Subject: Combat robot for our technicians' team

We're a field service company and build most of our own lifting and test gear. Our technicians want to enter the lightweight class, so we need a radio-controlled combat robot with a powered lifting scoop. We'll build one this year and repair it ourselves between bouts.

The class limit is 25 kg, ready to fight. The scoop must pick up an opponent of 27 kg anywhere along its front edge, raise that edge at least 250 mm and do so within 3 seconds. It has to get under machines with 10 mm of ground clearance. Against some opponents we'd rather ram, so the scoop should come off in the pits within 10 minutes.

We want at least 3 m/s on the arena's flat steel floor. Robots get turned over, so it must drive either way up. A bout lasts 3 minutes, among dust and metal chips, and one charge has to cover it with everything working hard. Charging must not mean taking covers off.

For safety, one person standing clear of scoop and wheels must be able to cut all power with one pull of no more than 50 N. Everything must also stop if the radio signal is lost. We'll supply our usual four-channel receiver, which runs on 5 V and gives servo pulses.

It travels in a case measuring 700 x 600 x 400 mm inside, and must fit with the scoop up or down, because a flat battery may leave it in either position.

Please keep materials and bought parts under 3,000 euros. We won't pay for tooling on a single machine.

## Design

**Getting 27 kg up from inside a low body**

The load is 27 kg × 9.81 = 265 N at the scoop's front edge, in the middle or at a corner. Raising it 250 mm takes 66 J. Over 3 s that is little power, so I don't need a gas flipper with its bottle, valves and refills. A 24 V screw actuator does it from the drive batteries, and its self-locking screw holds the load without a brake.

A short arm hinged near the front, 240 mm from the edge, would have to swing 63° for 250 mm of rise. The scoop, 39° nose down at the floor, would end 24° nose up and tip the opponent onto my decks. I hinge the arm at the tail instead, 364 mm behind the front plate's face and 68 mm above the floor. It then swings only 31°, the edge rises 289 mm, and the scoop ends 8° nose down.

The long arm costs torque. At up to 544 mm from the hinge, the load gives 144 N m, and the arm's own weight makes it about 153. A lever hanging from the hinge has about 45 mm before its eye meets the floor plate, so the actuator would need 153 / 0.045 = 3,400 N. So I drive the arm through a front link and a 60 mm coupler. In mid-lift the coupler acts 145 mm from the arm's hinge and carries 1,050 N. At 120 mm from the link's pivot that is 126 N m, and the link's lever gives the actuator 73 mm: about 1,720 N. The peak, a little lower in the lift, is about 1,760 N. A 2,500 N actuator leaves a factor of 1.4. It lifts by pulling, so its rod can't buckle. At the top, link and coupler lie within 1° of a straight line, and the actuator hardly feels the load.

The arm is 16 mm 7075 plate. Its rear bar, 18 mm deep, sees about 0.73 kN × 0.16 m = 116 N m, or 134 MPa. 6061 would carry that, but side blows decide: 7075 yields at about 0.8 kN on the scoop's edge, and 6061 at little over half of that. Bosses widen the arm's hinge to 48 mm against corner loads. The arm and the link turn on hardened 10 mm pins in bronze bushes, at 14 MPa in the worst one.

Under the scoop a 60 x 20 x 2 box tube runs from cheek to cheek. A corner load bends it by 265 N × 166 mm = 44 N m, about 30 MPa at its screw holes. Two carriers join it to the arm on three 8 mm shoulder screws in reamed holes. With the load in the middle, its 61 N m puts about 1.5 kN on the worst shank; at a corner I estimate 2.2 kN. Those three screws are all that holds the scoop assembly, so removing them turns the robot into a ram.

**Not falling on its nose**

I estimate the centre of mass 170 mm behind the plate's face. With the front axle at 106.5 mm, about 6 kg on the lowered scoop's edge already tips the robot forward. So the front plate carries a bent stainless lip, 3 mm off the floor and reaching 45 mm ahead, as a foot. About its toe the robot has 24.8 kg × 215 mm against 27 kg × 132 mm, a factor of 1.5.

**Driving either way up**

Four 150 mm wheels stand taller than the body, whose decks end at 144 mm. A motor on each wheel would add two gearmotors at 0.72 kg each. One motor a side, with a 0.2 kg chain to the second axle, is lighter, and the 25 kg limit settles it. If half the robot's 243 N rests on one side, at a friction of 0.9, slipping the tyres takes 122 × 0.9 × 0.075 = 8.2 N m. A 400 W brushed motor gives about 8 through 16:1 gears and 11:22 sprockets, with 16 for moments. Its 1,000 rpm at the gearbox becomes 500 at the wheel, or 3.9 m/s unloaded.

The drive chain pulls 8 / 0.0335 = 240 N. The gearmotor's plate slides 6 mm to tension it, and an acetal slider takes up the axle chain. Each 17 mm axle of 42CrMo4 runs in two 6003 bearings 85 mm apart, with the wheel 52 mm outside the outer one. They must be sealed, which the parts list doesn't say yet.

**One machine, no tooling**

The price aim rules out moulds and welding fixtures, so the frame is flat 6061 plate, bolted and dowelled. The 4 mm base weighs 10.8 kg/m²; 2 mm steel would weigh 15.7. Base and bulkheads are laser-cut. The four 10 mm rails are milled, each with both bearing seats bored in one set-up. Each dowel pair has one round hole and one slot, so the pitch may stray. The inner rails form a channel for the lifter; batteries and drives stand in the bays beside it.

Decks, side panels, scoop and cheeks are routed from polycarbonate, which gives under a blow and springs back. Their screw heads sit in flat seats or on washers, because a countersunk head would wedge the plastic apart. Stock solid-rubber wheels, bored for my hubs, and brushed motors also serve the price.

**Two circuits, one pull**

Each side has its own 24 V, 3 Ah nickel-cadmium pack, 50 A fuse and distribution block. The left circuit feeds its drive and the lift, 33 A together; the right feeds its drive and the radio. Both pass through one removable link in the rear bulkhead, far from the scoop and inboard of the tyres. A small board makes 5 V for the receiver. A capped socket on the right rail charges both packs. Leads cross the lifter's channel only in a floor duct under the actuator's rear eye and in two conduits, clear of the linkage; one charge lead is also clipped along the channel's edge.

**Putting it together, and getting back in**

Link, arm and actuator are pinned between the inner rails first. Axles and outer rails follow, and this chassis drops onto the wired floor. Then come bulkheads, gearmotors, wheels, batteries and covers, and after them the front plate, lip and scoop. The power link goes in last. Both chains of a side are tensioned with only its side panel off. A gearmotor comes out on its plate once the rear wheel is off. Packs and fuses lie under the decks.

**Against the brief**

- 25 kg: not yet shown, with little to spare. The parts come to 24.6 kg and the wiring to 0.2 (2.3 m of main lead at 65 g/m, and 0.06 kg of thinner leads), together 24.8. It must be weighed, the bought parts before the rails are milled, so that these can still be lightened. The front plate is 8 mm thick for this reason: at 10 mm it would weigh 406 × 114 × 2 mm × 2.7 g/cm³ = 0.25 kg more and use up the rest. The price is that it bends sooner when ramming, at about two thirds of the load; what ramming asks of it must be worked out before it is cut.
- 27 kg along the whole edge: met in force, with 1,760 N needed of 2,500. Bending of the polycarbonate scoop and cheeks has still to be calculated. Sag at a corner is to be tested.
- 250 mm rise: met, 289 mm.
- 3 s: met at the actuator's rating, 65.5 mm / 24 mm/s = 2.7 s; to be timed with a load.
- Under 10 mm of clearance: not yet shown. The square-cut edge reaches 6.9 mm above the floor once the arm rests on the front plate. The actuator switches off just before that, and each millimetre of rod lifts the edge 5.7 mm, so it may stop only about 0.5 mm short. Its switch must be set with the edge's height measured; if it can't repeat that closely, the edge must be bevelled.
- Scoop off in 10 minutes: to be tested.
- 3 m/s: met, 3.9 unloaded and about 3.2 at rated torque.
- Either way up: not yet met. Upside down, scoop and arm clear a flat floor by only about 1 mm, less what the tyres give and the pivots' play, and a raised seam will catch. Before any parts are ordered, the arm's top, the carriers and the scoop's rear edge must come down until they clear the floor despite that give and play, and although the actuator switches off just before the arm is fully down, with the arm's strength recalculated; driving upside down must then be tested. In the model, arm, carriers and scoop are not yet lowered.
- One charge for a 3-minute bout: met, 33 A × 0.05 h = 1.65 Ah of 3.
- Charging with covers on: met, the socket being outside the rail.
- One pull under 50 N: met by the link's rating of 40 N. Only the leads from the packs to the link stay live.
- Stop on signal loss: the controllers have it; to be tested on a cradle.
- Case: met. The robot is 601 x 524 x 150 mm with the scoop down and 554 x 524 x 332 mm with it up.
- 3,000 euros: not costed; every part needs a price before ordering. Flat plate, stock wheels and brushed motors serve it.

The slim arm is the weak spot against side blows. The team must say what blow it has to stand; above 0.8 kN it must be thicker. With a load on the scoop, the lip drags on the floor. Against chips, the bearings will have only their own seals and the chains have none. Dust and chips also reach the bare supply board through the windows of the rails and the front bulkhead, so that need is not yet met: the windows need covers and the board a coating, neither of them in the model yet.

design.py (build123d, millimetres) builds the pieces and their assembly, and ends with product, the parts list, where each made piece names the folder of its shop programs. Its other words: bodies: what moves as one, the first standing still; joins: how the copies of a body hold; joints: a tree, each at 0 in the pose drawn; holds_by: the pair that keeps a setting, or hand, or load; stops: copies that meet at the end of a range; loops: pins that close a linkage; couples: gears, screws, belts and cables; rolls: how it runs on the floor; cables: drawn only; order: each copy with the way it comes from, and how far; show: about six seconds of the product at work; comes_out: pulls right out; along: threaded on before the wire is fixed; yearly: how many are made in a year; spec: the ratings, loads, sizes and flows of such a product; drives: what moves each axis; tools: tool points with their payload; tolerances: datums, sizes and fits that matter, by piece. Part 1 of 3:

FILE: design.py
import functools
import math

from build123d import *


# W.L.O.W., a lightweight combat robot with a lifting scoop. The front faces -y; the robot's left is +x.
# Sizes along x count from the middle of the robot, sizes along y from the face of the front plate.

# ---- Threads and fits
PITCH = {3: 0.5, 4: 0.7, 5: 0.8, 6: 1.0, 8: 1.25}
CLEAR = {3: 3.4, 4: 4.5, 5: 5.5, 6: 6.6, 8: 9.0}
SUNK_HEAD = 2.24  # ISO 10642 head over thread diameter
LEAD_IN = 0.5
EDGE_BREAK = 0.3  # cut on the open edges of lip, front plate and arm, which are too long for the tumbler
RUNNING = 0.05  # play of a pin in its bush; pressing the bush in takes 0.02 of it
SLIDING = 0.02  # play of a hub on its shaft
PRESS = 0.05  # a bush's interference
JOURNAL_PRESS, SEAT_PLAY, AXLE_FLOAT = 0.01, 0.02, 0.3  # a bearing is tight on its axle and slides in its rail; the axle floats between the seats' lips
DOWEL_D, DOWEL_L = 5, 20  # ISO 2338, m6 in reamed holes
DOWEL_SLOT_W, DOWEL_SLOT_L = DOWEL_D + 0.04, 7  # of each pair of dowels, the first goes into a reamed hole and the second into a slot

# ---- Chain, ANSI 35
CHAIN_PITCH, ROLLER_D, CHAIN_INSIDE, CHAIN_WIDE, CHAIN_HIGH = 9.525, 5.08, 4.8, 11.8, 8.8
TOOTH_T, SEAT_R, TOOTH_BEVEL, TOOTH_BEVEL_H = 4.3, 2.6, 1.2, 4.8
MOTOR_TEETH, DRIVE_TEETH, AXLE_TEETH = 11, 22, 20
AXLE_SPAN = 22  # links between the axles
DRIVE_WRAP, DRIVE_SPAN, MOTOR_WRAP = 6, 14, 3  # links in half of the drive chain

# ---- Wheels
WHEEL_D, WHEEL_W, RIM_D, RIM_LIP, BOSS_D, RIB_T, RIB_ANGLE = 150, 50, 113, 5, 59, 4, 25
AXLE_Z = WHEEL_D / 2
FRONT_Y = 106.5
REAR_Y = FRONT_Y + AXLE_SPAN * CHAIN_PITCH
MID_Y = (FRONT_Y + REAR_Y) / 2
WHEEL_X = 182
TYRE_KEY = 3  # the ridge that the tread is moulded round
WHEEL_BOLT_R, WHEEL_BOLT_ANGLE, WHEEL_BOLT_SINK = 22, 20, 7
CONE_X, CONE_D, CONE_RIM, CONE_L, CONE_NOSE, CONE_PILOT = 209, 37, 7, 29, 12, 2
CONE_BOLT_R, CONE_BOLT_ANGLE, CONE_BOLT_SEAT, CONE_BORE_D = 12.75, 60, 10, 8
CONE_ROOM_D, CONE_ROOM_L, CONE_MOUTH_D, CONE_MOUTH_L, CONE_THREAD = 15, 5, 8.5, 3, 23  # room for the axle screw's head, and the spike's thread
SPIKE_L, SPIKE_NECK, SPIKE_WAIST, SPIKE_WIDE_AT, SPIKE_W, SPIKE_T, SPIKE_POINT = 24, 12, 4, 11, 22, 4, 1.5
SPIKE_SHANK, SPIKE_THREAD = 20, 17.5

# ---- Frame
BASE_Z, BASE_T, BASE_Y0 = 8, 4, 25  # thickness and front edge
FLOOR_Z = BASE_Z + BASE_T
DECK_Z, PANEL_T = 138, 6
RAIL_T, INNER_X, OUTER_X = 10, 38, 127
BAY_X, FRAME_X = INNER_X + RAIL_T, OUTER_X + RAIL_T
INNER_MID, OUTER_MID = INNER_X + RAIL_T / 2, OUTER_X + RAIL_T / 2
EDGE_X, EAR_Z = FRAME_X + 4, 86  # base and bulkheads reach past the outer rails, to leave metal round their countersinks
BULKHEAD_Y, BULKHEAD_T = 31, 8
RAIL_Y0, RAIL_Y1 = BULKHEAD_Y + BULKHEAD_T, 382
TAIL_T, TAIL_Z = 6, 104  # rear bulkhead
SLOPE_Y, SLOPE = 329, 30  # the tail falls away behind the rear strip
SILL_Z, GATE_X = 102, 41
NOTCH_X, NOTCH_Z = 69, 128
TONGUE_Z, TONGUE_SCREW, TONGUE_RELIEF = 107, (BULKHEAD_Y + BULKHEAD_T / 2, 122), 5.5  # each outer rail laps the front bulkhead's upper corner
SIGHT_HOLES, SIGHT_D, SIGHT_RIM = [(-118, 113), (53, 113)], 10.5, 13
STEP_Y = 230  # the inner rails rise to the decks here
BASE_SCREW_Y, BULKHEAD_SCREW_X, RAIL_DOWEL_Y = (72, 160, 280, 348), 112, (84, 292)
FRONT_SCREW_Z = {INNER_MID: (28, 52), OUTER_MID: (28, 76)}
TAIL_SCREW_Z = (34, 69)
FRAME_THREAD = 14
OUTER_WINDOWS = [(48, 82, 36, 66), (92, 152, 20, 50), (86, 112, 102, 128), (128, 164, 104, 126), (132, 180, 58, 96),
                 (286, 332, 100, 122), (300, 340, 20, 50), (341, 360, 58, 100)]  # y0, y1, z0, z1
INNER_WINDOWS = [(62, 104, 36, 52), (122, 152, 20, 62), (160, 216, 38, 90), (238, 272, 20, 46), (238, 270, 104, 124), (300, 321, 20, 50)]
BULKHEAD_WINDOWS = [(54, 110, 34, 92), (-110, -54, 34, 92), (-30, 30, 22, 62)]
WINDOW_R = 6
CROSS_Y1, CROSS_T, CROSS_SCREW_Y = 64, 12, (46, 57)
BUSHING_D, BUSHING_BORE, LIFT_WAY = 18, 14, (335, 40)  # cable ways
CONDUIT_D, CONDUIT_WALL, CONDUIT_L, FRONT_WAY, SIGNAL_WAY = 8, 1.5, 100, (49, 82), (351, 108)
DUCT_Y, DUCT_W, DUCT_H, DUCT_WALL = 368, 16, 10, 1

# ---- Front plate and lip
PLATE_W, PLATE_T, PLATE_Z0, PLATE_Z1 = 406, 8, 3, 117
PLATE_SCREWS = [(side * 123, z) for side in (1, -1) for z in (51, 101)]
CENTRE_SCREWS = [(19.5, 76), (-19.5, 76)]
SPARE_HOLES, SPARE_D = [(196, 106), (-196, 106), (96, 61)], 5.5
SPACER_D = 16
LIP_T, LIP_R, LIP_REACH, LIP_Z1 = 3, 3, 45, 44
LIP_SCREWS = [((k - 2.5) * 78, 34) for k in range(6)]

# ---- Decks and panels
CHANNEL_X, DECK_X, DECK_Y0, DECK_Y1, DECK_R = 27, 155, 30, 300.5, 3.5
DECK_GATE, DECK_NOTCH = (39, 44), (35, 187, 206)
DECK_SCREWS = [(OUTER_MID, 120), (OUTER_MID, 198), (OUTER_MID, 276), (INNER_MID, 244)]
PANEL_SEAT = {3: (6.5, 2), 4: (8.5, 2.5)}  # diameter and depth of the flat seat that sinks a screw's head
STRIP_Y0, STRIP_Y1, STRIP_SCREW_Y = 302, 332, 311
COVER_FROM, COVER_L, COVER_SCREWS = 4, 61, (16, 46)  # along the slope
SIDE_X, SIDE_W, SIDE_R = 198, 90, 82
STANDOFF_D, STANDOFF_THREAD = 10, 12.5
ROLLER_TUBE_D, ROLLER_WALL, ROLLER_L = 14, 1.5, 60  # a roller on each front standoff carries the drive chain's slack run
STANDOFFS = [(MID_Y + dy, AXLE_Z + dz) for dy in (-18, 18) for dz in (-35, 35)]

# ---- Axles and drive
AXLE_D, COLLAR_D, BEARING_D, BEARING_W, RING_D, SEAT_DEPTH, LIP_D = 17, 21, 35, 10, 22.8, 8, 30  # bearing 6003
RING_L, SPROCKET_HUB_D, AXLE_SPROCKET_L, DRIVE_SPROCKET_L = 4, 28, 14, 12
INNER_BEARING_X = BAY_X - SEAT_DEPTH
OUTER_BEARING_X = OUTER_X + SEAT_DEPTH - BEARING_W
AXLE_SPROCKET_X = OUTER_BEARING_X - RING_L - AXLE_SPROCKET_L
DRIVE_SPROCKET_X = OUTER_BEARING_X + BEARING_W + RING_L
HUB_X = DRIVE_SPROCKET_X + DRIVE_SPROCKET_L
HUB_FLANGE_D, HUB_FLANGE_T, HUB_D, HUB_CAP_D, HUB_CAP_T = 54, 9, 34, 33.6, 3
HUB_CAP_X, CONE_PILOT_D = CONE_X - CONE_PILOT - HUB_CAP_T, HUB_D - 0.1
HUB_L = HUB_CAP_X - HUB_X
AXLE_L, AXLE_THREAD, AXLE_BORE, AXLE_BORE_L = HUB_CAP_X - 1 - INNER_BEARING_X, 18, 11, 60
KEY_W, KEY_SINK, KEYWAY_R = 5, 3, 10.8  # DIN 6885 A 5 x 5
SHORT_KEY, LONG_KEY = 12, 40
SHORT_KEY_X, LONG_KEY_X = AXLE_SPROCKET_X + AXLE_SPROCKET_L / 2, DRIVE_SPROCKET_X + 1 + LONG_KEY / 2
MOTOR_D, MOTOR_L, GEARBOX_L, MOTOR_PILOT, MOTOR_BOLT_R, MOTOR_SHAFT = 42, 104, 42, 25, 17.5, 12
MOTOR_HUB_D, MOTOR_KEY_W, MOTOR_KEY_L, MOTOR_KEY_SINK, MOTOR_KEYWAY_R = 23, 4, 10, 2.5, 7.8  # DIN 6885 A 4 x 4
MOTOR_PILOT_L, MOTOR_SOCKET_R = 2, 26
MOTOR_SPROCKET_X = FRAME_X + MOTOR_PILOT_L + 0.5
MOTOR_SPROCKET_L = HUB_X - MOTOR_SPROCKET_X
MOTOR_PLATE_T, MOTOR_PLATE_R, MOTOR_PLATE_W, MOTOR_PLATE_H = 4, 25, 22, 116
MOTOR_TRAVEL, MOTOR_CLAMP = (-1, 5), (6, 50)  # the motor plate slides rearward to tension the chain; its two screws lie above and below chain and tyre
SLIDER_Y, SLIDER_L, SLIDER_FOOT, SLIDER_H, SLIDER_T, SLIDER_TRAVEL = 200, 44, 34, 45, 15, 22  # it lifts the axle chain's upper run
SLIDER_SCREW, SLIDER_SCREW_Z = 11, 63  # its screws stay between the drive chain's runs and between the tyres

# ---- Lifter; points are (y, z)
PIN_D, BUSH_D, BUSH_L, FLANGE_D, FLANGE_T, END_PLAY = 10, 14, 7.5, 18, 1.7, 0.3
CLIP_D, CLIP_T, CLIP_OD, PIN_END = 8, 1.0, 16, 3.5  # DIN 6799 8
LINK_PIVOT, LINK_ANGLE, LINK_T, LINK_H, LINK_HUB_R = Vector(98, 116), 30, 19, 15, 12.5
CRANK_R, CRANK_OFFSET, EYE_R, LINK_FULL = 120, 2, 11, 98  # the link's tip
LEVER_R, LEVER_ANGLE, LEVER_FULL, KNEE_R = 75, -102, 49, 25  # the link's lever
LINK_SCREWS, LINK_SCREW_SINK, LINK_DOWELS, LINK_DOWEL_DEPTH = [(32, 0), (-6, -27)], 5, [(88, 0), (-9, -41)], DOWEL_L / 2 + 0.5
ARM_PIVOT, ARM_HUB_R, ARM_PIN_R, ARM_SWING = Vector(364, 68), 14, 182, 30.9
ARM_ANGLE, ARM_T, ARM_H = 138, 16, 18
ARM_KNEE, ARM_TOP, ARM_UNDER, ARM_LEVEL_Y, ARM_TAPER, ARM_R = (162, 175), 149, 130.5, (62, 148), 85, 6  # the arm as it lies lowered
ARM_CHIN = [(16, PLATE_Z1), (20, 108), (38, 108)]  # behind the heel
ARM_BOSS_T, ARM_BOSS_L, ARM_BOSS_BOLTS = 16, 62, (28, 52)  # a boss on each side of the arm's root spreads its two bushes
PIVOT_BUSH_L, PIVOT_GAP = ARM_BOSS_T + BUSH_L, ARM_T / 2 + ARM_BOSS_T + FLANGE_T + END_PLAY
COUPLER_L, COUPLER_T = 60, 8
CHEEK_GAP = ARM_T / 2 + FLANGE_T + END_PLAY
LUG_X, LUG_W, LUG_TOP = LINK_T + FLANGE_T + END_PLAY, 24, 130
LUG_FOOT, LUG_SCREWS, LUG_DOWELS = (68, 144, 72), [(76, 80), (136, 80)], [(80, 94), (132, 94)]  # y0, y1, z0
BLOCK_Y0, BLOCK_Z, BLOCK_SCREWS, BLOCK_DOWELS = 352, (24, 92), [(373, 52), (373, 84)], [(359, 52), (359, 84)]
BLOCK_SEAT_D, BLOCK_SEAT_L, ANCHOR_SPACER_BORE = 11, 6, PIN_D + 0.1
ANCHOR, ACTUATOR_D, TUBE_D, ROD_D, FORK_L, FORK_THROAT = Vector(366, 36), 45, 28, 20, 27, 21
ACTUATOR_MOTOR, ACTUATOR_GEAR, ACTUATOR_THRUST = (16, 84), 112, 128  # from the anchor: motor, two planetary stages, thrust bearing
SCOOP_EDGE, SCOOP_TILT, SCOOP_W, SCOOP_L, SCOOP_T = Vector(87.5, 328), 7.7, 380, 228, 8
CHEEK_X, CHEEK_T, CHEEK_SCREWS = 175, 12, (53, 132)
CHEEK = [(28, 0), (61, 48), (95, 48), (162, 0)]  # forward from the scoop's rear edge, down from its underside
BEAM_AT, BEAM_W, BEAM_H, BEAM_WALL, BEAM_R, BEAM_TENON, BEAM_PLAY = 92, 60, 20, 2, 3, 6, 0.2  # a box tube from cheek to cheek under the scoop
BEAM_SCREW, BEAM_ACCESS_D = 21, 11
CARRIER_T, CARRIER_SCREW = 12, 13
CARRIER = [(-8, 0), (-36, 22), (-14, 50), (-8, 50), (4, 40), (2, 28), (16, 17), (35, 35), (126, 35), (160, 5), (160, 0)]  # it hooks over the front plate
CARRIER_BOLTS = [(-3, 13), (-24, 24), (-7, 39)]
SHOULDER_D, SHOULDER_L, SHOULDER_PLAY, SHOULDER_THREAD, SHOULDER_HEAD = 8, 40, 0.03, 11, (13, 5.5)  # the carrier bolts, ISO 7379, f9 in reamed holes, set the scoop's angle

# ---- Electrics
PACK_W, PACK_L, PACK_H, PACK_Y = 46, 94, 118, 172
PAD_T, PAD_ROOM = 3, 2  # the foam under and over a pack is squeezed by a third
PACK_X, PACK_Z = BAY_X + PACK_W / 2, FLOOR_Z + PAD_ROOM
BAR_W, BAR_T, BAR_END, BAR_THREAD = 28, 4, 7, 10  # a bar from rail to rail holds each pack down
BAR_Z = PACK_Z + PACK_H + PAD_ROOM
PACK_PLUG_W, PACK_PLUG_H, PACK_SOCKET_H, PACK_SOCKET_TOP, PACK_TONGUE = 14, 25, 20, 96, 8
STRAP_T, STRAP_R, STRAP_W, STRAP_Z, STRAP_FOOT, STRAP_PLAY = 2, 2, 22, 41, 17, 0.5
STRAP_SCREW = PACK_L / 2 + 12
WELL_D, WELL_L = 5, 2  # a stripped lead goes into a well and is clamped inside the insulation
ESC_W, ESC_L, ESC_H, ESC_DECK, ESC_SCREW, ESC_WELL_Y, ESC_WELLS = 46, 62, 28, 18, 20, -25, (-14, -5, 5, 14)
ESC_X, ESC_Y, LIFT_ESC = 74, 315, (88, 73)
BUS_W, BUS_L, BUS_H, BUS_Y, BUS_SCREW, BUS_SIDE_Z, BUS_POLE = 40, 36, 16, 254, 12, 10, 8
BUS_WELLS = [(-14, -BUS_POLE), (14, BUS_POLE), (-6, -BUS_POLE), (6, BUS_POLE)]
BRANCH_Y, BRANCH_Z = (13, 15.5), (2, 4.5)  # the fused branch's four ways
FUSE_W, FUSE_L, FUSE_H, FUSE_Y, FUSE_SCREW, FUSE_POST = 30, 50, 18, 70, 12, 17
GUIDE_W, GUIDE_L, GUIDE_H, GUIDE_WALL, GUIDE_SLOT, GUIDE_X, GUIDE_Y = 20, 12, 16, 2, 7, 115, (160, 212, 316)
LOOP_X, LOOP_Y, LOOP_Z, LOOP_CLIP = 27, (82, 58), 108, 10  # the red loop in the channel is clipped to the left inner rail
LINK_AT, SOCKET_W, SOCKET_L, SOCKET_H, SOCKET_SCREW, SOCKET_RECESS, SOCKET_LEAD = (-76, 28), 32, 32, 28, 21, 8, (3.5, 18)  # the power link, in the rear bulkhead
PLUG_W, PLUG_L, PLUG_TONGUE, PULL_W, PULL_L, PULL_D = 22, 16, 12, 26, 22, 4
BOARD_W, BOARD_H, BOARD_T, BOARD_AT, PILLAR_L = 60, 44, 1.6, (-87, 76), 10
BOARD_HOLES = [(sx * 25.5, sy * 17.5) for sx in (1, -1) for sy in (1, -1)]
BOARD_IN, BOARD_OUT, BOARD_LAMP, INLET_PITCH, INLET_H, PLUG_PITCH = (-14.5, -17), (13, 16), (0, 17), 5.08, 12, 2.5
LAMP_X, LAMP_ALONG, LAMP_D, LAMP_L = 103, 44, 8, 12  # screwed into the rear cover
RECEIVER_L, RECEIVER_W, RECEIVER_H, RECEIVER_AT, TAPE_T = 44, 30, 16, (296, 117), 2
RECEIVER_PORTS = (-9, -3, 3, 9)

# ---- Charge socket, on the right outer rail; points are (y, z)
CHARGE_SCREWS, CHARGE_BASE_T, CHARGE_WAY, CHARGE_BOSS_R, CHARGE_STEM_D = [(43, 129), (57, 96), (75, 112)], 2, (55, 121), 7, 12
HOOD_Y, HOOD_Z, HOOD_T, HOOD_LIFT, CHARGE_MOUTH, CHARGE_MOUTH_D = (22, 54), (109, 125), 13, 3, (31, 117), 8


# ---- Places that follow from the sizes
def polar(radius, angle):
    return Vector(radius, 0).rotate(Axis.Z, angle)


def heading(way):
    return math.degrees(math.atan2(way.Y, way.X))


def swung(point, centre, angle):
    return centre + (point - centre).rotate(Axis.Z, angle)


def knee(a, to_a, b, to_b):
    """The point at those distances from a and b, to the right of the line from a to b."""
    span = (b - a).length
    return a + polar(to_a, heading(b - a) - math.degrees(math.acos((to_a**2 + span**2 - to_b**2) / (2 * to_a * span))))


def pitch_r(teeth):
    return CHAIN_PITCH / 2 / math.sin(math.pi / teeth)


def tip_r(teeth):
    return round(CHAIN_PITCH * (0.6 + 1 / math.tan(math.pi / teeth)) * 2) / 4


def on_scoop(forward, down):
    """A point under the raised scoop."""
    return SCOOP_EDGE + Vector(-forward, -SCOOP_T - down).rotate(Axis.Z, SCOOP_TILT)


def on_slope(along):
    return Vector(SLOPE_Y, DECK_Z) + polar(along, -SLOPE)


def lowered(point):
    return swung(point, ARM_PIVOT, ARM_SWING)


def on_arm(along, up):
    """A point on the lowered arm's rear bar, from its pivot."""
    return Vector(along, -up).rotate(Axis.Z, ARM_ANGLE + ARM_SWING)


CRANK_PIN = LINK_PIVOT + polar(CRANK_R, LINK_ANGLE + CRANK_OFFSET)
ROD_PIN = LINK_PIVOT + polar(LEVER_R, LINK_ANGLE + LEVER_ANGLE)
ARM_PIN = knee(ARM_PIVOT, ARM_PIN_R, CRANK_PIN, COUPLER_L)
CRANK_PIN_LOW = knee(LINK_PIVOT, CRANK_R, lowered(ARM_PIN), COUPLER_L)
LINK_SWING = heading(CRANK_PIN_LOW - LINK_PIVOT) - heading(CRANK_PIN - LINK_PIVOT)
ROD_PIN_LOW = swung(ROD_PIN, LINK_PIVOT, LINK_SWING)
RETRACTED = (ROD_PIN - ANCHOR).length
STROKE = (ROD_PIN_LOW - ANCHOR).length - RETRACTED

DRIVE_LEAVES = polar(pitch_r(DRIVE_TEETH), 180 - DRIVE_WRAP * 360 / DRIVE_TEETH)
MOTOR_MEETS = polar(pitch_r(MOTOR_TEETH), MOTOR_WRAP * 360 / MOTOR_TEETH)
MOTOR_Y = FRONT_Y + DRIVE_LEAVES.X - MOTOR_MEETS.X + math.sqrt((DRIVE_SPAN * CHAIN_PITCH) ** 2 - (DRIVE_LEAVES.Y - MOTOR_MEETS.Y) ** 2)
MOTOR_CLAMPS = [(MOTOR_Y + MOTOR_CLAMP[0], AXLE_Z + way * MOTOR_CLAMP[1]) for way in (1, -1)]
SLIDER_TOP = AXLE_Z + pitch_r(AXLE_TEETH) - CHAIN_HIGH / 2
SLIDER_SCREWS = [(SLIDER_Y + way * SLIDER_SCREW, SLIDER_SCREW_Z) for way in (-1, 1)]
TAIL_END = on_slope((RAIL_Y1 - SLOPE_Y) / math.cos(math.radians(SLOPE)))
BASE_SCREWS = [(side * x, y) for side in (1, -1) for x in (INNER_MID, OUTER_MID) for y in BASE_SCREW_Y]
BASE_SCREWS += [(side * BULKHEAD_SCREW_X, BULKHEAD_Y + BULKHEAD_T / 2) for side in (1, -1)]
RAIL_PAIRS = [[(side * x, y) for y in RAIL_DOWEL_Y] for side in (1, -1) for x in (INNER_MID, OUTER_MID)]
BLOCK_PAIRS = [LUG_DOWELS, BLOCK_DOWELS]
FRONT_SCREWS = [(side * x, z) for side in (1, -1) for x, heights in FRONT_SCREW_Z.items() for z in heights]
TAIL_SCREWS = [(side * x, z) for side in (1, -1) for x in (INNER_MID, OUTER_MID) for z in TAIL_SCREW_Z]
UNIT_SCREWS = [(side * ESC_X, y + way * step) for side in (1, -1) for y, step in ((ESC_Y, ESC_SCREW), (BUS_Y, BUS_SCREW)) for way in (1, -1)]
UNIT_SCREWS += [(side * PACK_X, FUSE_Y + way * FUSE_SCREW) for side in (1, -1) for way in (1, -1)]
LIFT_ESC_SCREWS = [(LIFT_ESC[0], LIFT_ESC[1] + way * ESC_SCREW) for way in (1, -1)]
SOCKET_SCREWS = [(LINK_AT[0] + way * SOCKET_SCREW, LINK_AT[1]) for way in (1, -1)]
PILLARS = [(BOARD_AT[0] + x, BOARD_AT[1] + z) for x, z in BOARD_HOLES]
STRIP_SCREWS = [(side * x, STRIP_SCREW_Y) for side in (1, -1) for x in (INNER_MID, OUTER_MID)]
SCOOP_SCREWS = [(side * (ARM_T + CARRIER_T) / 2, -CARRIER_SCREW) for side in (1, -1)]
BEAM_SCREWS = [(x, way * BEAM_SCREW) for x, _ in SCOOP_SCREWS for way in (1, -1)]
BEAM_L = 2 * (CHEEK_X + BEAM_TENON - BEAM_PLAY)
CHEEK_HOLES = [(side * (CHEEK_X + CHEEK_T / 2), -forward) for side in (1, -1) for forward in CHEEK_SCREWS]

LOW = (Align.CENTER, Align.CENTER, Align.MIN)
HIGH = (Align.CENTER, Align.CENTER, Align.MAX)


# ---- Features
def facing(origin, out, x_dir=None):
    """A place whose z points out of a face."""
    return Plane(origin=origin, x_dir=x_dir, z_dir=out).location


def at_level(points, z, out=1):
    return [facing((*tuple(p)[:2], z), (0, 0, out)) for p in points]


def at_second(pairs, z, out=1):
    """At the second dowel of each pair, with x along the pair."""
    return [facing((*second, z), (0, 0, out), Vector(second) - Vector(first)) for first, second in pairs]


def turned(outline):
    """A solid of revolution about z from (radius, z) corners."""
    with BuildPart() as solid:
        with BuildSketch(Plane.XZ):
            with BuildLine():
                Polyline(outline, close=True)
            make_face()
        revolve(axis=Axis.Z)
    return solid.part


def tapped_hole(d, depth):
    """A blind thread, with its tap drill three pitches deeper."""
    core, bottom = round(d - PITCH[d], 1) / 2, depth + 3 * PITCH[d]
    return turned([(0, 0), (d / 2, 0), (d / 2, -depth), (core, -depth), (core, -bottom), (0, -bottom - core * math.tan(math.radians(31)))])


def sunk_hole(d, through):
    head, hole = SUNK_HEAD * d / 2, CLEAR[d] / 2
    return turned([(0, 0), (head, 0), (hole, hole - head), (hole, -through), (0, -through)])


def reamed_hole(d, through):
    r = d / 2
    return turned([(0, 0), (r + LEAD_IN, 0), (r, -LEAD_IN), (r, LEAD_IN - through), (r + LEAD_IN, -through), (0, -through)])


def dowel_hole(depth):
    """A blind reamed hole, with its drill 1 mm deeper."""
    r, core = DOWEL_D / 2, (DOWEL_D - 0.1) / 2
    return turned([(0, 0), (r + LEAD_IN, 0), (r, -LEAD_IN), (r, -depth), (core, -depth), (core, -depth - 1), (0, -depth - 1 - core * math.tan(math.radians(31)))])


def dowel_slot(depth):
    """Along x, with a lead-in. It holds a dowel sideways only, so that the distance within a pair may stray."""
    with BuildPart() as slot:
        with BuildSketch():
            SlotOverall(DOWEL_SLOT_L, DOWEL_SLOT_W)
        extrude(amount=-depth)
        with BuildSketch():
            SlotOverall(DOWEL_SLOT_L + 2 * LEAD_IN, DOWEL_SLOT_W + 2 * LEAD_IN)
        extrude(amount=-LEAD_IN, taper=45)
    return slot.part


def bearing_seat():
    """35 H7 for a 6003 bearing, with a lip that takes its outer ring."""
    r, depth = (BEARING_D + SEAT_PLAY) / 2, SEAT_DEPTH + AXLE_FLOAT / 2
    return turned([(0, 0), (r + LEAD_IN, 0), (r, -LEAD_IN), (r, -depth), (LIP_D / 2, -depth), (LIP_D / 2, -RAIL_T), (0, -RAIL_T)])


def sleeve(outer, bore, length, edge=LEAD_IN):
    """The corners of a plain sleeve with its edges broken."""
    a, b = bore / 2, outer / 2
    return [(a + edge, 0), (b - edge, 0), (b, edge), (b, length - edge), (b - edge, length), (a + edge, length), (a, length - edge), (a, edge)]


def outline(corners, rounds=()):
    """A sketch through corners; rounds are (corner, radius)."""
    with BuildSketch() as sketch:
        with BuildLine():
            Polyline([tuple(c)[:2] for c in corners], close=True)
        make_face()
        for corner, radius in rounds:
            fillet(sketch.vertices().sort_by_distance(Vector(corner))[0], radius)
    return sketch.sketch


def with_windows(blank, windows):
    with BuildSketch() as sketch:
        add(blank)
        for y0, y1, z0, z1 in windows:
            with Locations(((y0 + y1) / 2, (z0 + z1) / 2)):
                RectangleRounded(y1 - y0, z1 - z0, WINDOW_R, mode=Mode.SUBTRACT)
    return sketch.sketch


def tube(d, wall, length):
    with BuildPart() as pipe:
        Cylinder(d / 2, length, align=LOW)
        Hole(d / 2 - wall)
    return pipe.part


def keyway(width, reach, length):
    with BuildPart() as slot:
        Box(reach, width, length, align=(Align.MIN, Align.CENTER, Align.MIN))
    return slot.part


def keyseat(width, length, floor, at):
    """A round-ended seat on the +x side of a shaft along z."""
    with BuildPart() as seat:
        with BuildSketch(Plane(origin=(floor, 0, at), x_dir=(0, 0, 1), z_dir=(1, 0, 0))):
            SlotOverall(length, width)
        extrude(amount=width)
    return seat.part


# ---- Frame
def base_outline():
    half = [(EDGE_X, BASE_Y0), (EDGE_X, MID_Y - SIDE_W / 2), (SIDE_X, MID_Y - SIDE_W / 2), (SIDE_X, MID_Y + SIDE_W / 2), (EDGE_X, MID_Y + SIDE_W / 2), (EDGE_X, RAIL_Y1 + TAIL_T)]
    corners = half + [(-x, y) for x, y in reversed(half)]
    return outline(corners, [(c, 5 if abs(c[1] - MID_Y) < SIDE_W and abs(c[0]) == EDGE_X else 2) for c in corners])


def make_base_plate():
    with BuildPart() as base:
        extrude(base_outline(), BASE_T, dir=(0, 0, 1))
        with Locations(at_level(BASE_SCREWS, 0, -1)):
            add(sunk_hole(5, BASE_T), mode=Mode.SUBTRACT)
        with Locations(at_level(UNIT_SCREWS, 0, -1)):
            add(sunk_hole(4, BASE_T), mode=Mode.SUBTRACT)
        with Locations(at_level([first for first, _ in RAIL_PAIRS], BASE_T)):
            add(reamed_hole(DOWEL_D, BASE_T), mode=Mode.SUBTRACT)
        with Locations(at_second(RAIL_PAIRS, BASE_T)):
            add(dowel_slot(BASE_T), mode=Mode.SUBTRACT)
    return base.part


def outer_rail_outline():
    """Its top edge dips for the battery bar, and the gearmotor comes out through the large window."""
    seat, ramp, room = BAR_W / 2 + 3, 5, MOTOR_D / 2 + 0.5
    dip = [(PACK_Y + seat + ramp, DECK_Z), (PACK_Y + seat, BAR_Z), (PACK_Y - seat, BAR_Z), (PACK_Y - seat - ramp, DECK_Z)]
    tongue = [(BULKHEAD_Y, DECK_Z), (BULKHEAD_Y, TONGUE_Z), (RAIL_Y0, TONGUE_Z)]
    blank = outline([(RAIL_Y0, FLOOR_Z), (RAIL_Y1, FLOOR_Z), TAIL_END, (SLOPE_Y, DECK_Z), *dip, *tongue], [(corner, WINDOW_R) for corner in dip[1:3]])
    motor_window = (MOTOR_Y + MOTOR_TRAVEL[0] - room, MOTOR_Y + MOTOR_TRAVEL[1] + MOTOR_SOCKET_R + 0.5, AXLE_Z - room, AXLE_Z + room)
    with BuildSketch() as sketch:
        add(with_windows(blank, OUTER_WINDOWS + [motor_window]))
        with Locations((RAIL_Y0, TONGUE_Z - TONGUE_RELIEF)):
            Circle(TONGUE_RELIEF, mode=Mode.SUBTRACT)
        with Locations(SLIDER_SCREWS), Locations((0, SLIDER_TRAVEL / 2)):
            SlotCenterToCenter(SLIDER_TRAVEL, CLEAR[5], rotation=90, mode=Mode.SUBTRACT)
    return sketch.sketch


def inner_rail_outline():
    """A post on the sill takes the battery bar, the gearmotor's tail lies in the slot, and the rear corner clears the cable duct."""
    duct_y, duct_z = DUCT_Y - DUCT_W / 2 - WINDOW_R + 1, FLOOR_Z + DUCT_H + 1
    post = [(PACK_Y + BAR_W / 2, SILL_Z), (PACK_Y + BAR_W / 2, BAR_Z), (PACK_Y - BAR_W / 2, BAR_Z), (PACK_Y - BAR_W / 2, SILL_Z)]
    corners = [(RAIL_Y0, FLOOR_Z), (duct_y, FLOOR_Z), (duct_y, duct_z), (RAIL_Y1, duct_z), TAIL_END, (SLOPE_Y, DECK_Z), (STEP_Y, DECK_Z), (STEP_Y, SILL_Z), *post, (RAIL_Y0, SILL_Z)]
    with BuildSketch() as sketch:
        add(with_windows(outline(corners, [(corner, WINDOW_R) for corner in ((duct_y, duct_z), (STEP_Y, SILL_Z), post[0], post[3])]), INNER_WINDOWS))
        with Locations((MOTOR_Y + sum(MOTOR_TRAVEL) / 2, AXLE_Z)):
            SlotCenterToCenter(MOTOR_TRAVEL[1] - MOTOR_TRAVEL[0], MOTOR_D + 1, mode=Mode.SUBTRACT)
    return sketch.sketch


def rail_edge_holes(middle, face):
    """(places, hole) in a rail's edges for base, bulkheads, battery bar and decks; face is the way into its thickness."""
    z = face * RAIL_T / 2
    frame = [facing((y, FLOOR_Z, z), (0, -1, 0)) for y in BASE_SCREW_Y]
    frame += [facing((RAIL_Y0, height, z), (-1, 0, 0)) for height in FRONT_SCREW_Z[middle]]
    frame += [facing((RAIL_Y1, height, z), (1, 0, 0)) for height in TAIL_SCREW_Z]
    dowels = [facing((y, FLOOR_Z, z), (0, -1, 0)) for y in RAIL_DOWEL_Y]
    decks = [facing((y, DECK_Z, z), (0, 1, 0)) for x, y in DECK_SCREWS + STRIP_SCREWS if x == middle]
    decks += [facing(on_slope(along) + Vector(0, 0, z), polar(1, 90 - SLOPE)) for along in COVER_SCREWS if middle == OUTER_MID]
    return [(frame, tapped_hole(5, FRAME_THREAD)), (dowels, dowel_hole(DOWEL_L - BASE_T + 0.5)),
            ([facing((PACK_Y, BAR_Z, z), (0, 1, 0))], tapped_hole(4, BAR_THREAD)), (decks, tapped_hole(3, 8))]


def outer_rail(side):
    """z = 0 is the face toward the bay."""
    with BuildPart() as rail:
        extrude(outer_rail_outline(), RAIL_T, dir=(0, 0, 1))
        with Locations(at_level([(FRONT_Y, AXLE_Z), (REAR_Y, AXLE_Z)], 0, -1)):
            add(bearing_seat(), mode=Mode.SUBTRACT)
        with Locations(at_level(STANDOFFS, 0, -1)):
            add(sunk_hole(4, RAIL_T), mode=Mode.SUBTRACT)
        with Locations(MOTOR_CLAMPS):
            Hole(6 / 2)
        with Locations(TONGUE_SCREW):
            Hole(CLEAR[4] / 2)
        for places, hole in rail_edge_holes(OUTER_MID, 1):
            with Locations(places):
                add(hole, mode=Mode.SUBTRACT)
        if side < 0:
            with Locations(CHARGE_WAY):
                Hole(CHARGE_STEM_D / 2 + 0.25)
            with Locations(CHARGE_SCREWS):
                Hole(4 / 2)
            mirror(about=Plane.XY, mode=Mode.REPLACE)
    return rail.part


def inner_rail(side):
    """z = 0 is the face toward the bay."""
    with BuildPart() as rail:
        extrude(inner_rail_outline(), RAIL_T, dir=(0, 0, -1))
        with Locations((FRONT_Y, AXLE_Z), (REAR_Y, AXLE_Z)):
            add(bearing_seat(), mode=Mode.SUBTRACT)
        with Locations(LUG_SCREWS + BLOCK_SCREWS):
            CounterBoreHole(CLEAR[6] / 2, BLOCK_SEAT_D / 2, BLOCK_SEAT_L, RAIL_T)
        with Locations([first for first, _ in BLOCK_PAIRS]):
            add(reamed_hole(DOWEL_D, RAIL_T), mode=Mode.SUBTRACT)
        with Locations(at_second(BLOCK_PAIRS, -RAIL_T, -1)):
            add(dowel_slot(RAIL_T), mode=Mode.SUBTRACT)
        with Locations([(y, SILL_Z - CROSS_T / 2) for y in CROSS_SCREW_Y]):
            add(sunk_hole(4, RAIL_T), mode=Mode.SUBTRACT)
        with Locations(FRONT_WAY, SIGNAL_WAY):
            Hole(CONDUIT_D / 2 + 0.1)
        with Locations([(PACK_Y + way * STRAP_SCREW, STRAP_Z) for way in (1, -1)]):
            Hole(4 / 2)
        for places, hole in rail_edge_holes(INNER_MID, -1):
            with Locations(places):
                add(hole, mode=Mode.SUBTRACT)
        if side > 0:
            with Locations(LIFT_WAY):
                Hole(BUSHING_D / 2)
        else:
            mirror(about=Plane.XY, mode=Mode.REPLACE)
    return rail.part


def make_left_outer_rail():
    return outer_rail(1)


def make_right_outer_rail():
    return outer_rail(-1)


def make_left_inner_rail():
    return inner_rail(1)


def make_right_inner_rail():
    return inner_rail(-1)


def front_bulkhead_outline():
    shoulder = TONGUE_Z - 0.3
    half = [(EDGE_X, FLOOR_Z), (EDGE_X, EAR_Z), (FRAME_X, EAR_Z + EDGE_X - FRAME_X), (FRAME_X, shoulder), (OUTER_X, shoulder), (OUTER_X, NOTCH_Z),
            (NOTCH_X, NOTCH_Z), (NOTCH_X, DECK_Z), (GATE_X, DECK_Z), (GATE_X, SILL_Z)]
    corners = half + [(-x, z) for x, z in reversed(half)]
    return with_windows(outline(corners, [(c, 2) for c in corners if (abs(c[0]), c[1]) in ((NOTCH_X, NOTCH_Z), (GATE_X, SILL_Z))]), BULKHEAD_WINDOWS)


def make_front_bulkhead():
    with BuildPart() as bulkhead:
        extrude(front_bulkhead_outline(), BULKHEAD_T, dir=(0, 0, 1))
        with Locations(at_level(FRONT_SCREWS, BULKHEAD_T)):
            add(sunk_hole(5, BULKHEAD_T), mode=Mode.SUBTRACT)
        with Locations(PLATE_SCREWS + CENTRE_SCREWS):
            Hole(6 / 2)
        with Locations(at_level(SIGHT_HOLES, BULKHEAD_T)):
            CounterSinkHole(SIGHT_D / 2, SIGHT_RIM / 2, BULKHEAD_T, 90)
        with Locations([facing((side * OUTER_X, TONGUE_SCREW[1], BULKHEAD_T / 2), (side, 0, 0)) for side in (1, -1)]):
            add(tapped_hole(4, 12), mode=Mode.SUBTRACT)
        with Locations([facing((side * BULKHEAD_SCREW_X, FLOOR_Z, BULKHEAD_T / 2), (0, -1, 0)) for side in (1, -1)]):
            add(tapped_hole(5, FRAME_THREAD), mode=Mode.SUBTRACT)
    return bulkhead.part


def rear_bulkhead_outline():
    with BuildSketch() as sketch:
        add(outline([(-EDGE_X, FLOOR_Z), (EDGE_X, FLOOR_Z), (EDGE_X, TAIL_Z), (-EDGE_X, TAIL_Z)]))
        with Locations(LINK_AT):
            RectangleRounded(PLUG_W + 1, PLUG_W + 1, 3, mode=Mode.SUBTRACT)
    return sketch.sketch


def make_rear_bulkhead():
    with BuildPart() as bulkhead:
        extrude(rear_bulkhead_outline(), TAIL_T, dir=(0, 0, 1))
        for d, points in ((5, TAIL_SCREWS), (4, LIFT_ESC_SCREWS + SOCKET_SCREWS), (3, PILLARS)):
            with Locations(at_level(points, 0, -1)):
                add(sunk_hole(d, TAIL_T), mode=Mode.SUBTRACT)
    return bulkhead.part


def cross_member_outline():
    return outline([(-INNER_X, 0), (INNER_X, 0), (INNER_X, CROSS_Y1 - RAIL_Y0), (-INNER_X, CROSS_Y1 - RAIL_Y0)])


def make_cross_member():
    """Its length sets the end play of the front link."""
    with BuildPart() as member:
        extrude(cross_member_outline(), CROSS_T / 2, both=True)
        with Locations([facing((side * INNER_X, y - RAIL_Y0, 0), (side, 0, 0)) for side in (1, -1) for y in CROSS_SCREW_Y]):
            add(tapped_hole(4, 12), mode=Mode.SUBTRACT)
    return member.part


def front_plate_outline():
    return outline([(-PLATE_W / 2, PLATE_Z0), (PLATE_W / 2, PLATE_Z0), (PLATE_W / 2, PLATE_Z1), (-PLATE_W / 2, PLATE_Z1)])


def make_front_plate():
    with BuildPart() as plate:
        extrude(front_plate_outline(), PLATE_T, dir=(0, 0, 1))
        for d, points in ((CLEAR[6], PLATE_SCREWS + CENTRE_SCREWS), (SPARE_D, SPARE_HOLES), (4, LIP_SCREWS)):
            with Locations(points):
                Hole(d / 2)
    return plate.part


def make_plate_spacer():
    return turned(sleeve(SPACER_D, CLEAR[6], BULKHEAD_Y - PLATE_T))


def make_lip():
    """Its back lies at y = 0 and its sole at z = 0."""
    high = LIP_Z1 - PLATE_Z0
    corners = [(0, 0), (0, high), (-LIP_T, high), (-LIP_T, LIP_T), (-LIP_REACH, LIP_T), (-LIP_REACH, 0)]
    section = outline(corners, [((0, 0), LIP_R + LIP_T), ((-LIP_T, LIP_T), LIP_R)])
    with BuildPart() as lip:
        extrude(Plane.YZ * section, PLATE_W / 2, both=True)
        with Locations([facing((x, 0, z - PLATE_Z0), (0, 1, 0)) for x, z in LIP_SCREWS]):
            Hole(CLEAR[4] / 2, LIP_T)
    return lip.part


# ---- Decks and panels
def deck_outline(side):
    (gate_x, gate_y), (notch_x, notch_y0, notch_y1) = DECK_GATE, DECK_NOTCH
    wing0, wing1 = MID_Y - SIDE_W / 2, MID_Y + SIDE_W / 2
    corners = [(gate_x, DECK_Y0), (DECK_X, DECK_Y0), (DECK_X, wing0), (SIDE_X, wing0), (SIDE_X, wing1), (DECK_X, wing1), (DECK_X, DECK_Y1), (CHANNEL_X, DECK_Y1),
               (CHANNEL_X, notch_y1), (notch_x, notch_y1), (notch_x, notch_y0), (CHANNEL_X, notch_y0), (CHANNEL_X, gate_y), (gate_x, gate_y)]
    hollow = [(DECK_X, wing0), (DECK_X, wing1), (notch_x, notch_y1), (notch_x, notch_y0), (gate_x, gate_y)]
    return outline([(side * x, y) for x, y in corners], [((side * x, y), DECK_R) for x, y in hollow])


def panel(sketch, screws, d):
    with BuildPart() as sheet:
        extrude(sketch, PANEL_T, dir=(0, 0, 1))
        with Locations(at_level(screws, PANEL_T)):
            CounterBoreHole(CLEAR[d] / 2, PANEL_SEAT[d][0] / 2, PANEL_SEAT[d][1], PANEL_T)
    return sheet.part


def make_left_deck():
    return panel(deck_outline(1), DECK_SCREWS, 3)


def make_right_deck():
    return panel(deck_outline(-1), [(-x, y) for x, y in DECK_SCREWS], 3)


def rear_strip_outline():
    return outline([(-DECK_X, STRIP_Y0), (DECK_X, STRIP_Y0), (DECK_X, STRIP_Y1), (-DECK_X, STRIP_Y1)])


def make_rear_strip():
    return panel(rear_strip_outline(), STRIP_SCREWS, 3)


def rear_cover_outline():
    return outline([(-FRAME_X, COVER_FROM), (FRAME_X, COVER_FROM), (FRAME_X, COVER_FROM + COVER_L), (-FRAME_X, COVER_FROM + COVER_L)])


def make_rear_cover():
    with BuildPart() as cover:
        add(panel(rear_cover_outline(), [(side * OUTER_MID, along) for side in (1, -1) for along in COVER_SCREWS], 3))
        with Locations((LAMP_X, LAMP_ALONG), (-LAMP_X, LAMP_ALONG)):
            Hole(LAMP_D / 2)
    return cover.part


def side_panel_outline():
    with BuildSketch() as sketch:
        with Locations((0, BASE_Z)):
            Rectangle(SIDE_W, DECK_Z + PANEL_T - BASE_Z, align=(Align.CENTER, Align.MIN))
        with Locations((FRONT_Y - MID_Y, AXLE_Z), (REAR_Y - MID_Y, AXLE_Z)):
            Circle(SIDE_R, mode=Mode.SUBTRACT)
    return sketch.sketch


def make_side_panel():
    return panel(side_panel_outline(), [(y - MID_Y, z) for y, z in STANDOFFS], 4)


def make_standoff():
    r, length = STANDOFF_D / 2, SIDE_X - FRAME_X
    with BuildPart() as post:
        Cylinder(r, length, align=LOW)
        chamfer(post.edges().filter_by(GeomType.CIRCLE), LEAD_IN)
        with Locations(facing((0, 0, length), (0, 0, 1)), facing((0, 0, 0), (0, 0, -1))):
            add(tapped_hole(4, STANDOFF_THREAD), mode=Mode.SUBTRACT)
    return post.part


def make_chain_roller():
    return tube(ROLLER_TUBE_D, ROLLER_WALL, ROLLER_L)


def make_conduit():
    return tube(CONDUIT_D, CONDUIT_WALL, CONDUIT_L)


# ---- Axles, sprockets and hubs
def axle_steps():
    """(diameter, from, to) along the axle from its inner end."""
    collar, seat = AXLE_SPROCKET_X - INNER_BEARING_X, OUTER_BEARING_X - INNER_BEARING_X
    journal = AXLE_D + JOURNAL_PRESS
    return [(journal, 0, BEARING_W), (COLLAR_D, BEARING_W, collar), (journal, collar, seat + BEARING_W), (AXLE_D - SLIDING, seat + BEARING_W, AXLE_L)]


def make_axle():
    corners = [(d / 2, z) for d, z0, z1 in axle_steps() for z in (z0, z1)]
    with BuildPart() as axle:
        add(turned([(0, 0), *corners, (0, AXLE_L)]))  # 17 k6 for the 6003 bearings; the axle sprocket (H7) is tapped on, keyed, and clamped by the axle screw
        ends = axle.edges().filter_by(GeomType.CIRCLE).sort_by(Axis.Z)
        chamfer([ends[0], ends[-1]], LEAD_IN)
        for length, x in ((SHORT_KEY, SHORT_KEY_X), (LONG_KEY, LONG_KEY_X)):
            add(keyseat(KEY_W, length, AXLE_D / 2 - KEY_SINK, x - INNER_BEARING_X), mode=Mode.SUBTRACT)
        with Locations((0, 0, AXLE_L)):
            add(tapped_hole(8, AXLE_THREAD), mode=Mode.SUBTRACT)
        add(turned([(0, 0), (AXLE_BORE / 2 + LEAD_IN, 0), (AXLE_BORE / 2, LEAD_IN), (AXLE_BORE / 2, AXLE_BORE_L), (0, AXLE_BORE_L + 0.3 * AXLE_BORE)]), mode=Mode.SUBTRACT)
    return axle.part


def teeth_outline(teeth):
    """The tooth gap of ISO 606, midway between its tightest and its widest form."""
    step, tip = 360 / teeth, tip_r(teeth)
    seating, flank = 130 - 90 / teeth, ROLLER_D * (0.12 * (teeth + 2) + 0.008 * (teeth**2 + 180)) / 2
    here = polar(pitch_r(teeth), 0)
    foot = here + polar(SEAT_R, 180 - seating / 2)
    top = knee(Vector(), tip, foot + polar(flank, 180 - seating / 2), flank)
    across = lambda p: Vector(p.X, -p.Y)
    with BuildSketch() as sketch:
        with BuildLine():
            for k in range(teeth):
                turn = lambda p, more=0: p.rotate(Axis.Z, (k + more) * step)
                RadiusArc(turn(across(top)), turn(across(foot)), -flank)
                ThreePointArc(turn(across(foot)), turn(here - Vector(SEAT_R, 0)), turn(foot))
                RadiusArc(turn(foot), turn(top), -flank)
                RadiusArc(turn(top), turn(across(top), 1), -tip)
        make_face()
    return sketch.sketch


def sprocket_blank(teeth, hub, length):
    """(radius, z) round a blank that is 0.3 over the tips; both sides of its rim are bevelled to lead the chain on."""
    back, knuckle, rim = length - TOOTH_T, tip_r(teeth) - TOOTH_BEVEL_H, tip_r(teeth) + 0.3
    bevel = TOOTH_BEVEL * (rim - knuckle) / TOOTH_BEVEL_H
    return [(hub / 2 - LEAD_IN, 0), (hub / 2, LEAD_IN), (hub / 2, back), (knuckle, back), (rim, back + bevel), (rim, length - bevel), (knuckle, length)]


def sprocket(teeth, hub, bore, length, key, reach):
    with BuildPart() as wheel:
        add(turned([(0, 0), *sprocket_blank(teeth, hub, length), (0, length)]))
        extrude(teeth_outline(teeth), length, dir=(0, 0, 1), mode=Mode.INTERSECT)
        with Locations((0, 0, length)):
            add(reamed_hole(bore, length), mode=Mode.SUBTRACT)
        add(keyway(key, reach, length), mode=Mode.SUBTRACT)
    return wheel.part


def make_axle_sprocket():
    return sprocket(AXLE_TEETH, SPROCKET_HUB_D, AXLE_D, AXLE_SPROCKET_L, KEY_W, KEYWAY_R)


def make_drive_sprocket():
    return sprocket(DRIVE_TEETH, SPROCKET_HUB_D, AXLE_D, DRIVE_SPROCKET_L, KEY_W, KEYWAY_R)


def make_motor_sprocket():
    return sprocket(MOTOR_TEETH, MOTOR_HUB_D, MOTOR_SHAFT, MOTOR_SPROCKET_L, MOTOR_KEY_W, MOTOR_KEYWAY_R)


def make_bearing_ring():
    return turned(sleeve(COLLAR_D, AXLE_D + 0.2, RING_L, 0.3))


def make_axle_spacer():
    with BuildPart() as spacer:
        add(turned(sleeve(SPROCKET_HUB_D, AXLE_D, DRIVE_SPROCKET_L)))
        add(keyway(KEY_W, KEYWAY_R, DRIVE_SPROCKET_L), mode=Mode.SUBTRACT)
    return spacer.part


def make_hub():
    with BuildPart() as hub:
        Cylinder(HUB_FLANGE_D / 2, HUB_FLANGE_T, align=LOW)
        Cylinder((HUB_D - 2 * SLIDING) / 2, HUB_L, align=LOW)
        ends = hub.edges().filter_by(GeomType.CIRCLE).sort_by(Axis.Z)
        chamfer([ends[0], ends[-1]], LEAD_IN)
        with Locations((0, 0, HUB_L)):
            add(reamed_hole(AXLE_D, HUB_L), mode=Mode.SUBTRACT)
            with PolarLocations(CONE_BOLT_R, 3, CONE_BOLT_ANGLE):
                add(tapped_hole(4, 12), mode=Mode.SUBTRACT)
        add(keyway(KEY_W, KEYWAY_R, HUB_L), mode=Mode.SUBTRACT)
        with PolarLocations(WHEEL_BOLT_R, 4, WHEEL_BOLT_ANGLE):
            Hole(4 / 2, HUB_FLANGE_T)
    return hub.part


def hub_cap_outline():
    with BuildSketch() as sketch:
        Circle(HUB_CAP_D / 2)
    return sketch.sketch


def make_hub_cap():
    """The axle screw draws it onto the hub, and so clamps hub, sprockets and outer bearing against the axle's collar."""
    with BuildPart() as cap:
        extrude(hub_cap_outline(), HUB_CAP_T)
        Hole(CLEAR[8] / 2)
        with PolarLocations(CONE_BOLT_R, 3, CONE_BOLT_ANGLE):
            Hole(CLEAR[4] / 2)
    return cap.part

def make_cone():
    """Its pilot enters the wheel's bore, and its hollow keeps the axle screw from backing out."""
    pilot, room, core = CONE_PILOT_D / 2, CONE_ROOM_L - CONE_PILOT, round(8 - PITCH[8], 1) / 2
    outside = [(pilot - LEAD_IN, -CONE_PILOT), (pilot, LEAD_IN - CONE_PILOT), (pilot, 0), (CONE_D / 2, 0), (CONE_D / 2, CONE_RIM), (CONE_NOSE / 2, CONE_L)]
    steps = [(CONE_MOUTH_D / 2, CONE_L, CONE_L - CONE_MOUTH_L), (8 / 2, CONE_L - CONE_MOUTH_L, CONE_L - CONE_THREAD), (core, CONE_L - CONE_THREAD, room), (CONE_ROOM_D / 2, room, -CONE_PILOT)]
    with BuildPart() as cone:
        add(turned(outside + [(r, z) for r, *ends in steps for z in ends]))
        with Locations((0, 0, CONE_BOLT_SEAT)), PolarLocations(CONE_BOLT_R, 3, CONE_BOLT_ANGLE):
            Cylinder(CONE_BORE_D / 2, CONE_L, align=LOW, mode=Mode.SUBTRACT)
            Hole(CLEAR[4] / 2, CONE_BOLT_SEAT + CONE_PILOT)
    return cone.part


def spike_head():
    return [(SPIKE_NECK / 2, 0), (SPIKE_NECK / 2, SPIKE_WAIST), (SPIKE_W / 2, SPIKE_WIDE_AT - 1), (SPIKE_W / 2, SPIKE_WIDE_AT), (SPIKE_POINT / 2, SPIKE_L)]


def make_spike():
    """An arrowhead on a short M8 shank, which holds nothing but itself; z = 0 bears on the cone."""
    with BuildPart() as spike:
        add(turned([(0, -SPIKE_SHANK), (3, -SPIKE_SHANK), (4, 1 - SPIKE_SHANK), (4, 0), *spike_head(), (0, SPIKE_L)]))
        with Locations([(0, way * (SPIKE_T + SPIKE_W) / 2, SPIKE_WAIST) for way in (1, -1)]):
            Box(2 * SPIKE_W, SPIKE_W, SPIKE_L, align=LOW, mode=Mode.SUBTRACT)
    return spike.part


def motor_plate_outline():
    """About the gearmotor's axis, with x rearward."""
    middle = MOTOR_CLAMP[0] - sum(MOTOR_TRAVEL) / 2
    with BuildSketch() as sketch:
        with Locations((middle, 0)):
            RectangleRounded(MOTOR_PLATE_W, MOTOR_PLATE_H, 4)
        Circle(MOTOR_PLATE_R)
        fillet(sketch.vertices().filter_by(lambda v: abs(Vector(v).length - MOTOR_PLATE_R) < 0.01 and abs(v.Y) > 1), WINDOW_R)
        with Locations([(middle, way * MOTOR_CLAMP[1]) for way in (1, -1)]):
            SlotCenterToCenter(MOTOR_TRAVEL[1] - MOTOR_TRAVEL[0], CLEAR[6], mode=Mode.SUBTRACT)
    return sketch.sketch


def make_motor_plate():
    with BuildPart() as plate:
        extrude(motor_plate_outline(), MOTOR_PLATE_T, dir=(0, 0, 1))
        Hole(MOTOR_PILOT / 2)  # face of a 42 mm planetary gearbox
        with Locations((0, 0, MOTOR_PLATE_T)), PolarLocations(MOTOR_BOLT_R, 4, 45):
            add(sunk_hole(4, MOTOR_PLATE_T), mode=Mode.SUBTRACT)
    return plate.part


def slider_outline():
    """The chain runs on y = 0."""
    corners = [(-SLIDER_FOOT / 2, -SLIDER_H), (SLIDER_FOOT / 2, -SLIDER_H), (SLIDER_L / 2, 0), (-SLIDER_L / 2, 0)]
    return outline(corners, [(c, 8) for c in corners[2:]])


def make_chain_slider():
    with BuildPart() as slider:
        extrude(slider_outline(), SLIDER_T, dir=(0, 0, 1))
        with Locations([(y - SLIDER_Y, z - SLIDER_TOP) for y, z in SLIDER_SCREWS]):
            Hole(5 / 2)
    return slider.part


# ---- Lifter
def link_outline():
    """About its pivot, the bar along x."""
    tip, lever, half = polar(CRANK_R, CRANK_OFFSET), polar(LEVER_R, LEVER_ANGLE), LINK_H / 2
    with BuildSketch() as sketch:
        corner = lambda point: sketch.vertices().sort_by_distance(Vector(point))[0]
        Rectangle(tip.X, LINK_H, align=(Align.MIN, Align.CENTER))
        with Locations(lever / 2):
            SlotCenterToCenter(LEVER_R, 2 * EYE_R, rotation=LEVER_ANGLE)
        fillet(corner((EYE_R, -half)), KNEE_R)
        Circle(LINK_HUB_R)
        with Locations(tip):
            Circle(half + tip.Y)
        for point in ((LINK_HUB_R, half), (tip.X - EYE_R, half), polar(LINK_HUB_R, LEVER_ANGLE - 60)):
            fillet(corner(point), ARM_R)
    return sketch.sketch


def link_steps():
    """Where the link is thinned to take the coupler plates and the rod's fork."""
    with BuildSketch() as sketch:
        for angle, start in ((0, LINK_FULL), (LEVER_ANGLE, LEVER_FULL)):
            with Locations(Location(polar(start, angle), angle)):
                Rectangle(4 * EYE_R, 4 * EYE_R, align=(Align.MIN, Align.CENTER))
    return sketch.sketch


def link_half(side):
    """z = 0 is the face on which the two halves meet. The dowels are pressed into the right half."""
    with BuildPart() as half:
        extrude(link_outline(), LINK_T, dir=(0, 0, 1))
        extrude(Pos(0, 0, ARM_T / 2) * link_steps(), LINK_T, dir=(0, 0, 1), mode=Mode.SUBTRACT)
        for point, top in ((Vector(), LINK_T), (polar(CRANK_R, CRANK_OFFSET), ARM_T / 2), (polar(LEVER_R, LEVER_ANGLE), ARM_T / 2)):
            with Locations(point + Vector(0, 0, top)):
                CounterSinkHole(BUSH_D / 2, BUSH_D / 2 + LEAD_IN, top, 90)
        with Locations(at_level(LINK_DOWELS[:1], 0, -1)):
            add(dowel_hole(LINK_DOWEL_DEPTH), mode=Mode.SUBTRACT)
        with Locations(at_second([LINK_DOWELS], 0, -1)):
            add((dowel_slot if side > 0 else dowel_hole)(LINK_DOWEL_DEPTH), mode=Mode.SUBTRACT)
        with Locations(at_level(LINK_SCREWS, LINK_T)):
            if side > 0:
                CounterBoreHole(CLEAR[4] / 2, 4, LINK_SCREW_SINK, LINK_T)
            else:
                Hole(4 / 2)
        if side < 0:
            mirror(about=Plane.XY, mode=Mode.REPLACE)
    return half.part


def make_left_link():
    return link_half(1)


def make_right_link():
    return link_half(-1)


def arm_outline():
    """As the arm lies lowered, about its pivot; its heel then rests on the front plate, and it ends flush with the plate's face."""
    bar = lambda along, up: ARM_PIVOT + on_arm(along, up)
    edge, slope = lowered(on_scoop(0, 0)), math.tan(math.radians(SCOOP_TILT + ARM_SWING))
    brow, nose, heel = Vector(edge.X + (ARM_TOP - edge.Y) / slope, ARM_TOP), Vector(0, edge.Y - edge.X * slope), Vector(0, PLATE_Z1)
    taper = on_arm(ARM_TAPER, ARM_H / 2)
    root = ARM_PIVOT + polar(ARM_HUB_R, heading(taper) - math.degrees(math.acos(ARM_HUB_R / taper.length)))
    crook, shoulder, elbow = bar(ARM_KNEE[0], ARM_H / 2), Vector(lowered(ARM_PIN).X + ARM_HUB_R, ARM_TOP), bar(ARM_KNEE[1], -ARM_H / 2)
    chin, level = [Vector(c) for c in ARM_CHIN], [Vector(y, ARM_UNDER) for y in ARM_LEVEL_Y]
    corners = [root, ARM_PIVOT + taper, crook, shoulder, brow, nose, heel, *chin, *level, elbow, bar(0, -ARM_H / 2)]
    rounds = [(ARM_PIVOT + taper, 60), (crook, 12), (shoulder, ARM_HUB_R), *[(c, ARM_R) for c in chin], (level[0], 20), (level[1], 30), (elbow, 12)]
    with BuildSketch() as sketch:
        add(outline([c - ARM_PIVOT for c in corners], [(c - ARM_PIVOT, r) for c, r in rounds]))
        Circle(ARM_HUB_R)
        fillet(sketch.vertices().sort_by_distance(on_arm(ARM_HUB_R, -ARM_H / 2))[0], 2 * ARM_R)
    return sketch.sketch


def make_arm():
    with BuildPart() as arm:
        extrude(arm_outline(), ARM_T / 2, both=True)
        with Locations(at_level([Vector(), lowered(ARM_PIN) - ARM_PIVOT], ARM_T / 2)):
            add(reamed_hole(BUSH_D, ARM_T), mode=Mode.SUBTRACT)
        with Locations(at_level([lowered(on_scoop(*bolt)) - ARM_PIVOT for bolt in CARRIER_BOLTS], ARM_T / 2)):
            add(reamed_hole(SHOULDER_D, ARM_T), mode=Mode.SUBTRACT)
        with Locations([on_arm(along, 0) for along in ARM_BOSS_BOLTS]):
            Hole(CLEAR[5] / 2)
    return arm.part


def arm_boss_outline():
    with BuildSketch() as sketch:
        add(arm_outline())
        Circle(ARM_BOSS_L, mode=Mode.INTERSECT)
    return sketch.sketch


def make_arm_boss():
    """A pivot bush goes through it into the arm, and lines the two up."""
    with BuildPart() as boss:
        extrude(arm_boss_outline(), ARM_BOSS_T, dir=(0, 0, 1))
        with Locations((0, 0, ARM_BOSS_T)):
            add(reamed_hole(BUSH_D, ARM_BOSS_T), mode=Mode.SUBTRACT)
        with Locations([on_arm(along, 0) for along in ARM_BOSS_BOLTS]):
            Hole(CLEAR[5] / 2)
    return boss.part


def coupler_outline():
    with BuildSketch() as sketch:
        with Locations((COUPLER_L / 2, 0)):
            SlotCenterToCenter(COUPLER_L, 2 * EYE_R)
    return sketch.sketch


def make_coupler_plate():
    with BuildPart() as plate:
        extrude(coupler_outline(), COUPLER_T)
        with Locations(at_level([(0, 0), (COUPLER_L, 0)], COUPLER_T)):
            add(reamed_hole(PIN_D, COUPLER_T), mode=Mode.SUBTRACT)
    return plate.part


def link_block_outline():
    (y0, y1, z0), front, back = LUG_FOOT, LINK_PIVOT.X - LUG_W / 2, LINK_PIVOT.X + LUG_W / 2
    corners = [(y0, z0), (y1, z0), (y1, SILL_Z), (back, SILL_Z), (back, LUG_TOP), (front, LUG_TOP), (front, SILL_Z), (y0, SILL_Z)]
    return outline(corners, [(corners[3], 4.5), (corners[6], 4.5), (corners[4], 1.5), (corners[5], 1.5)])
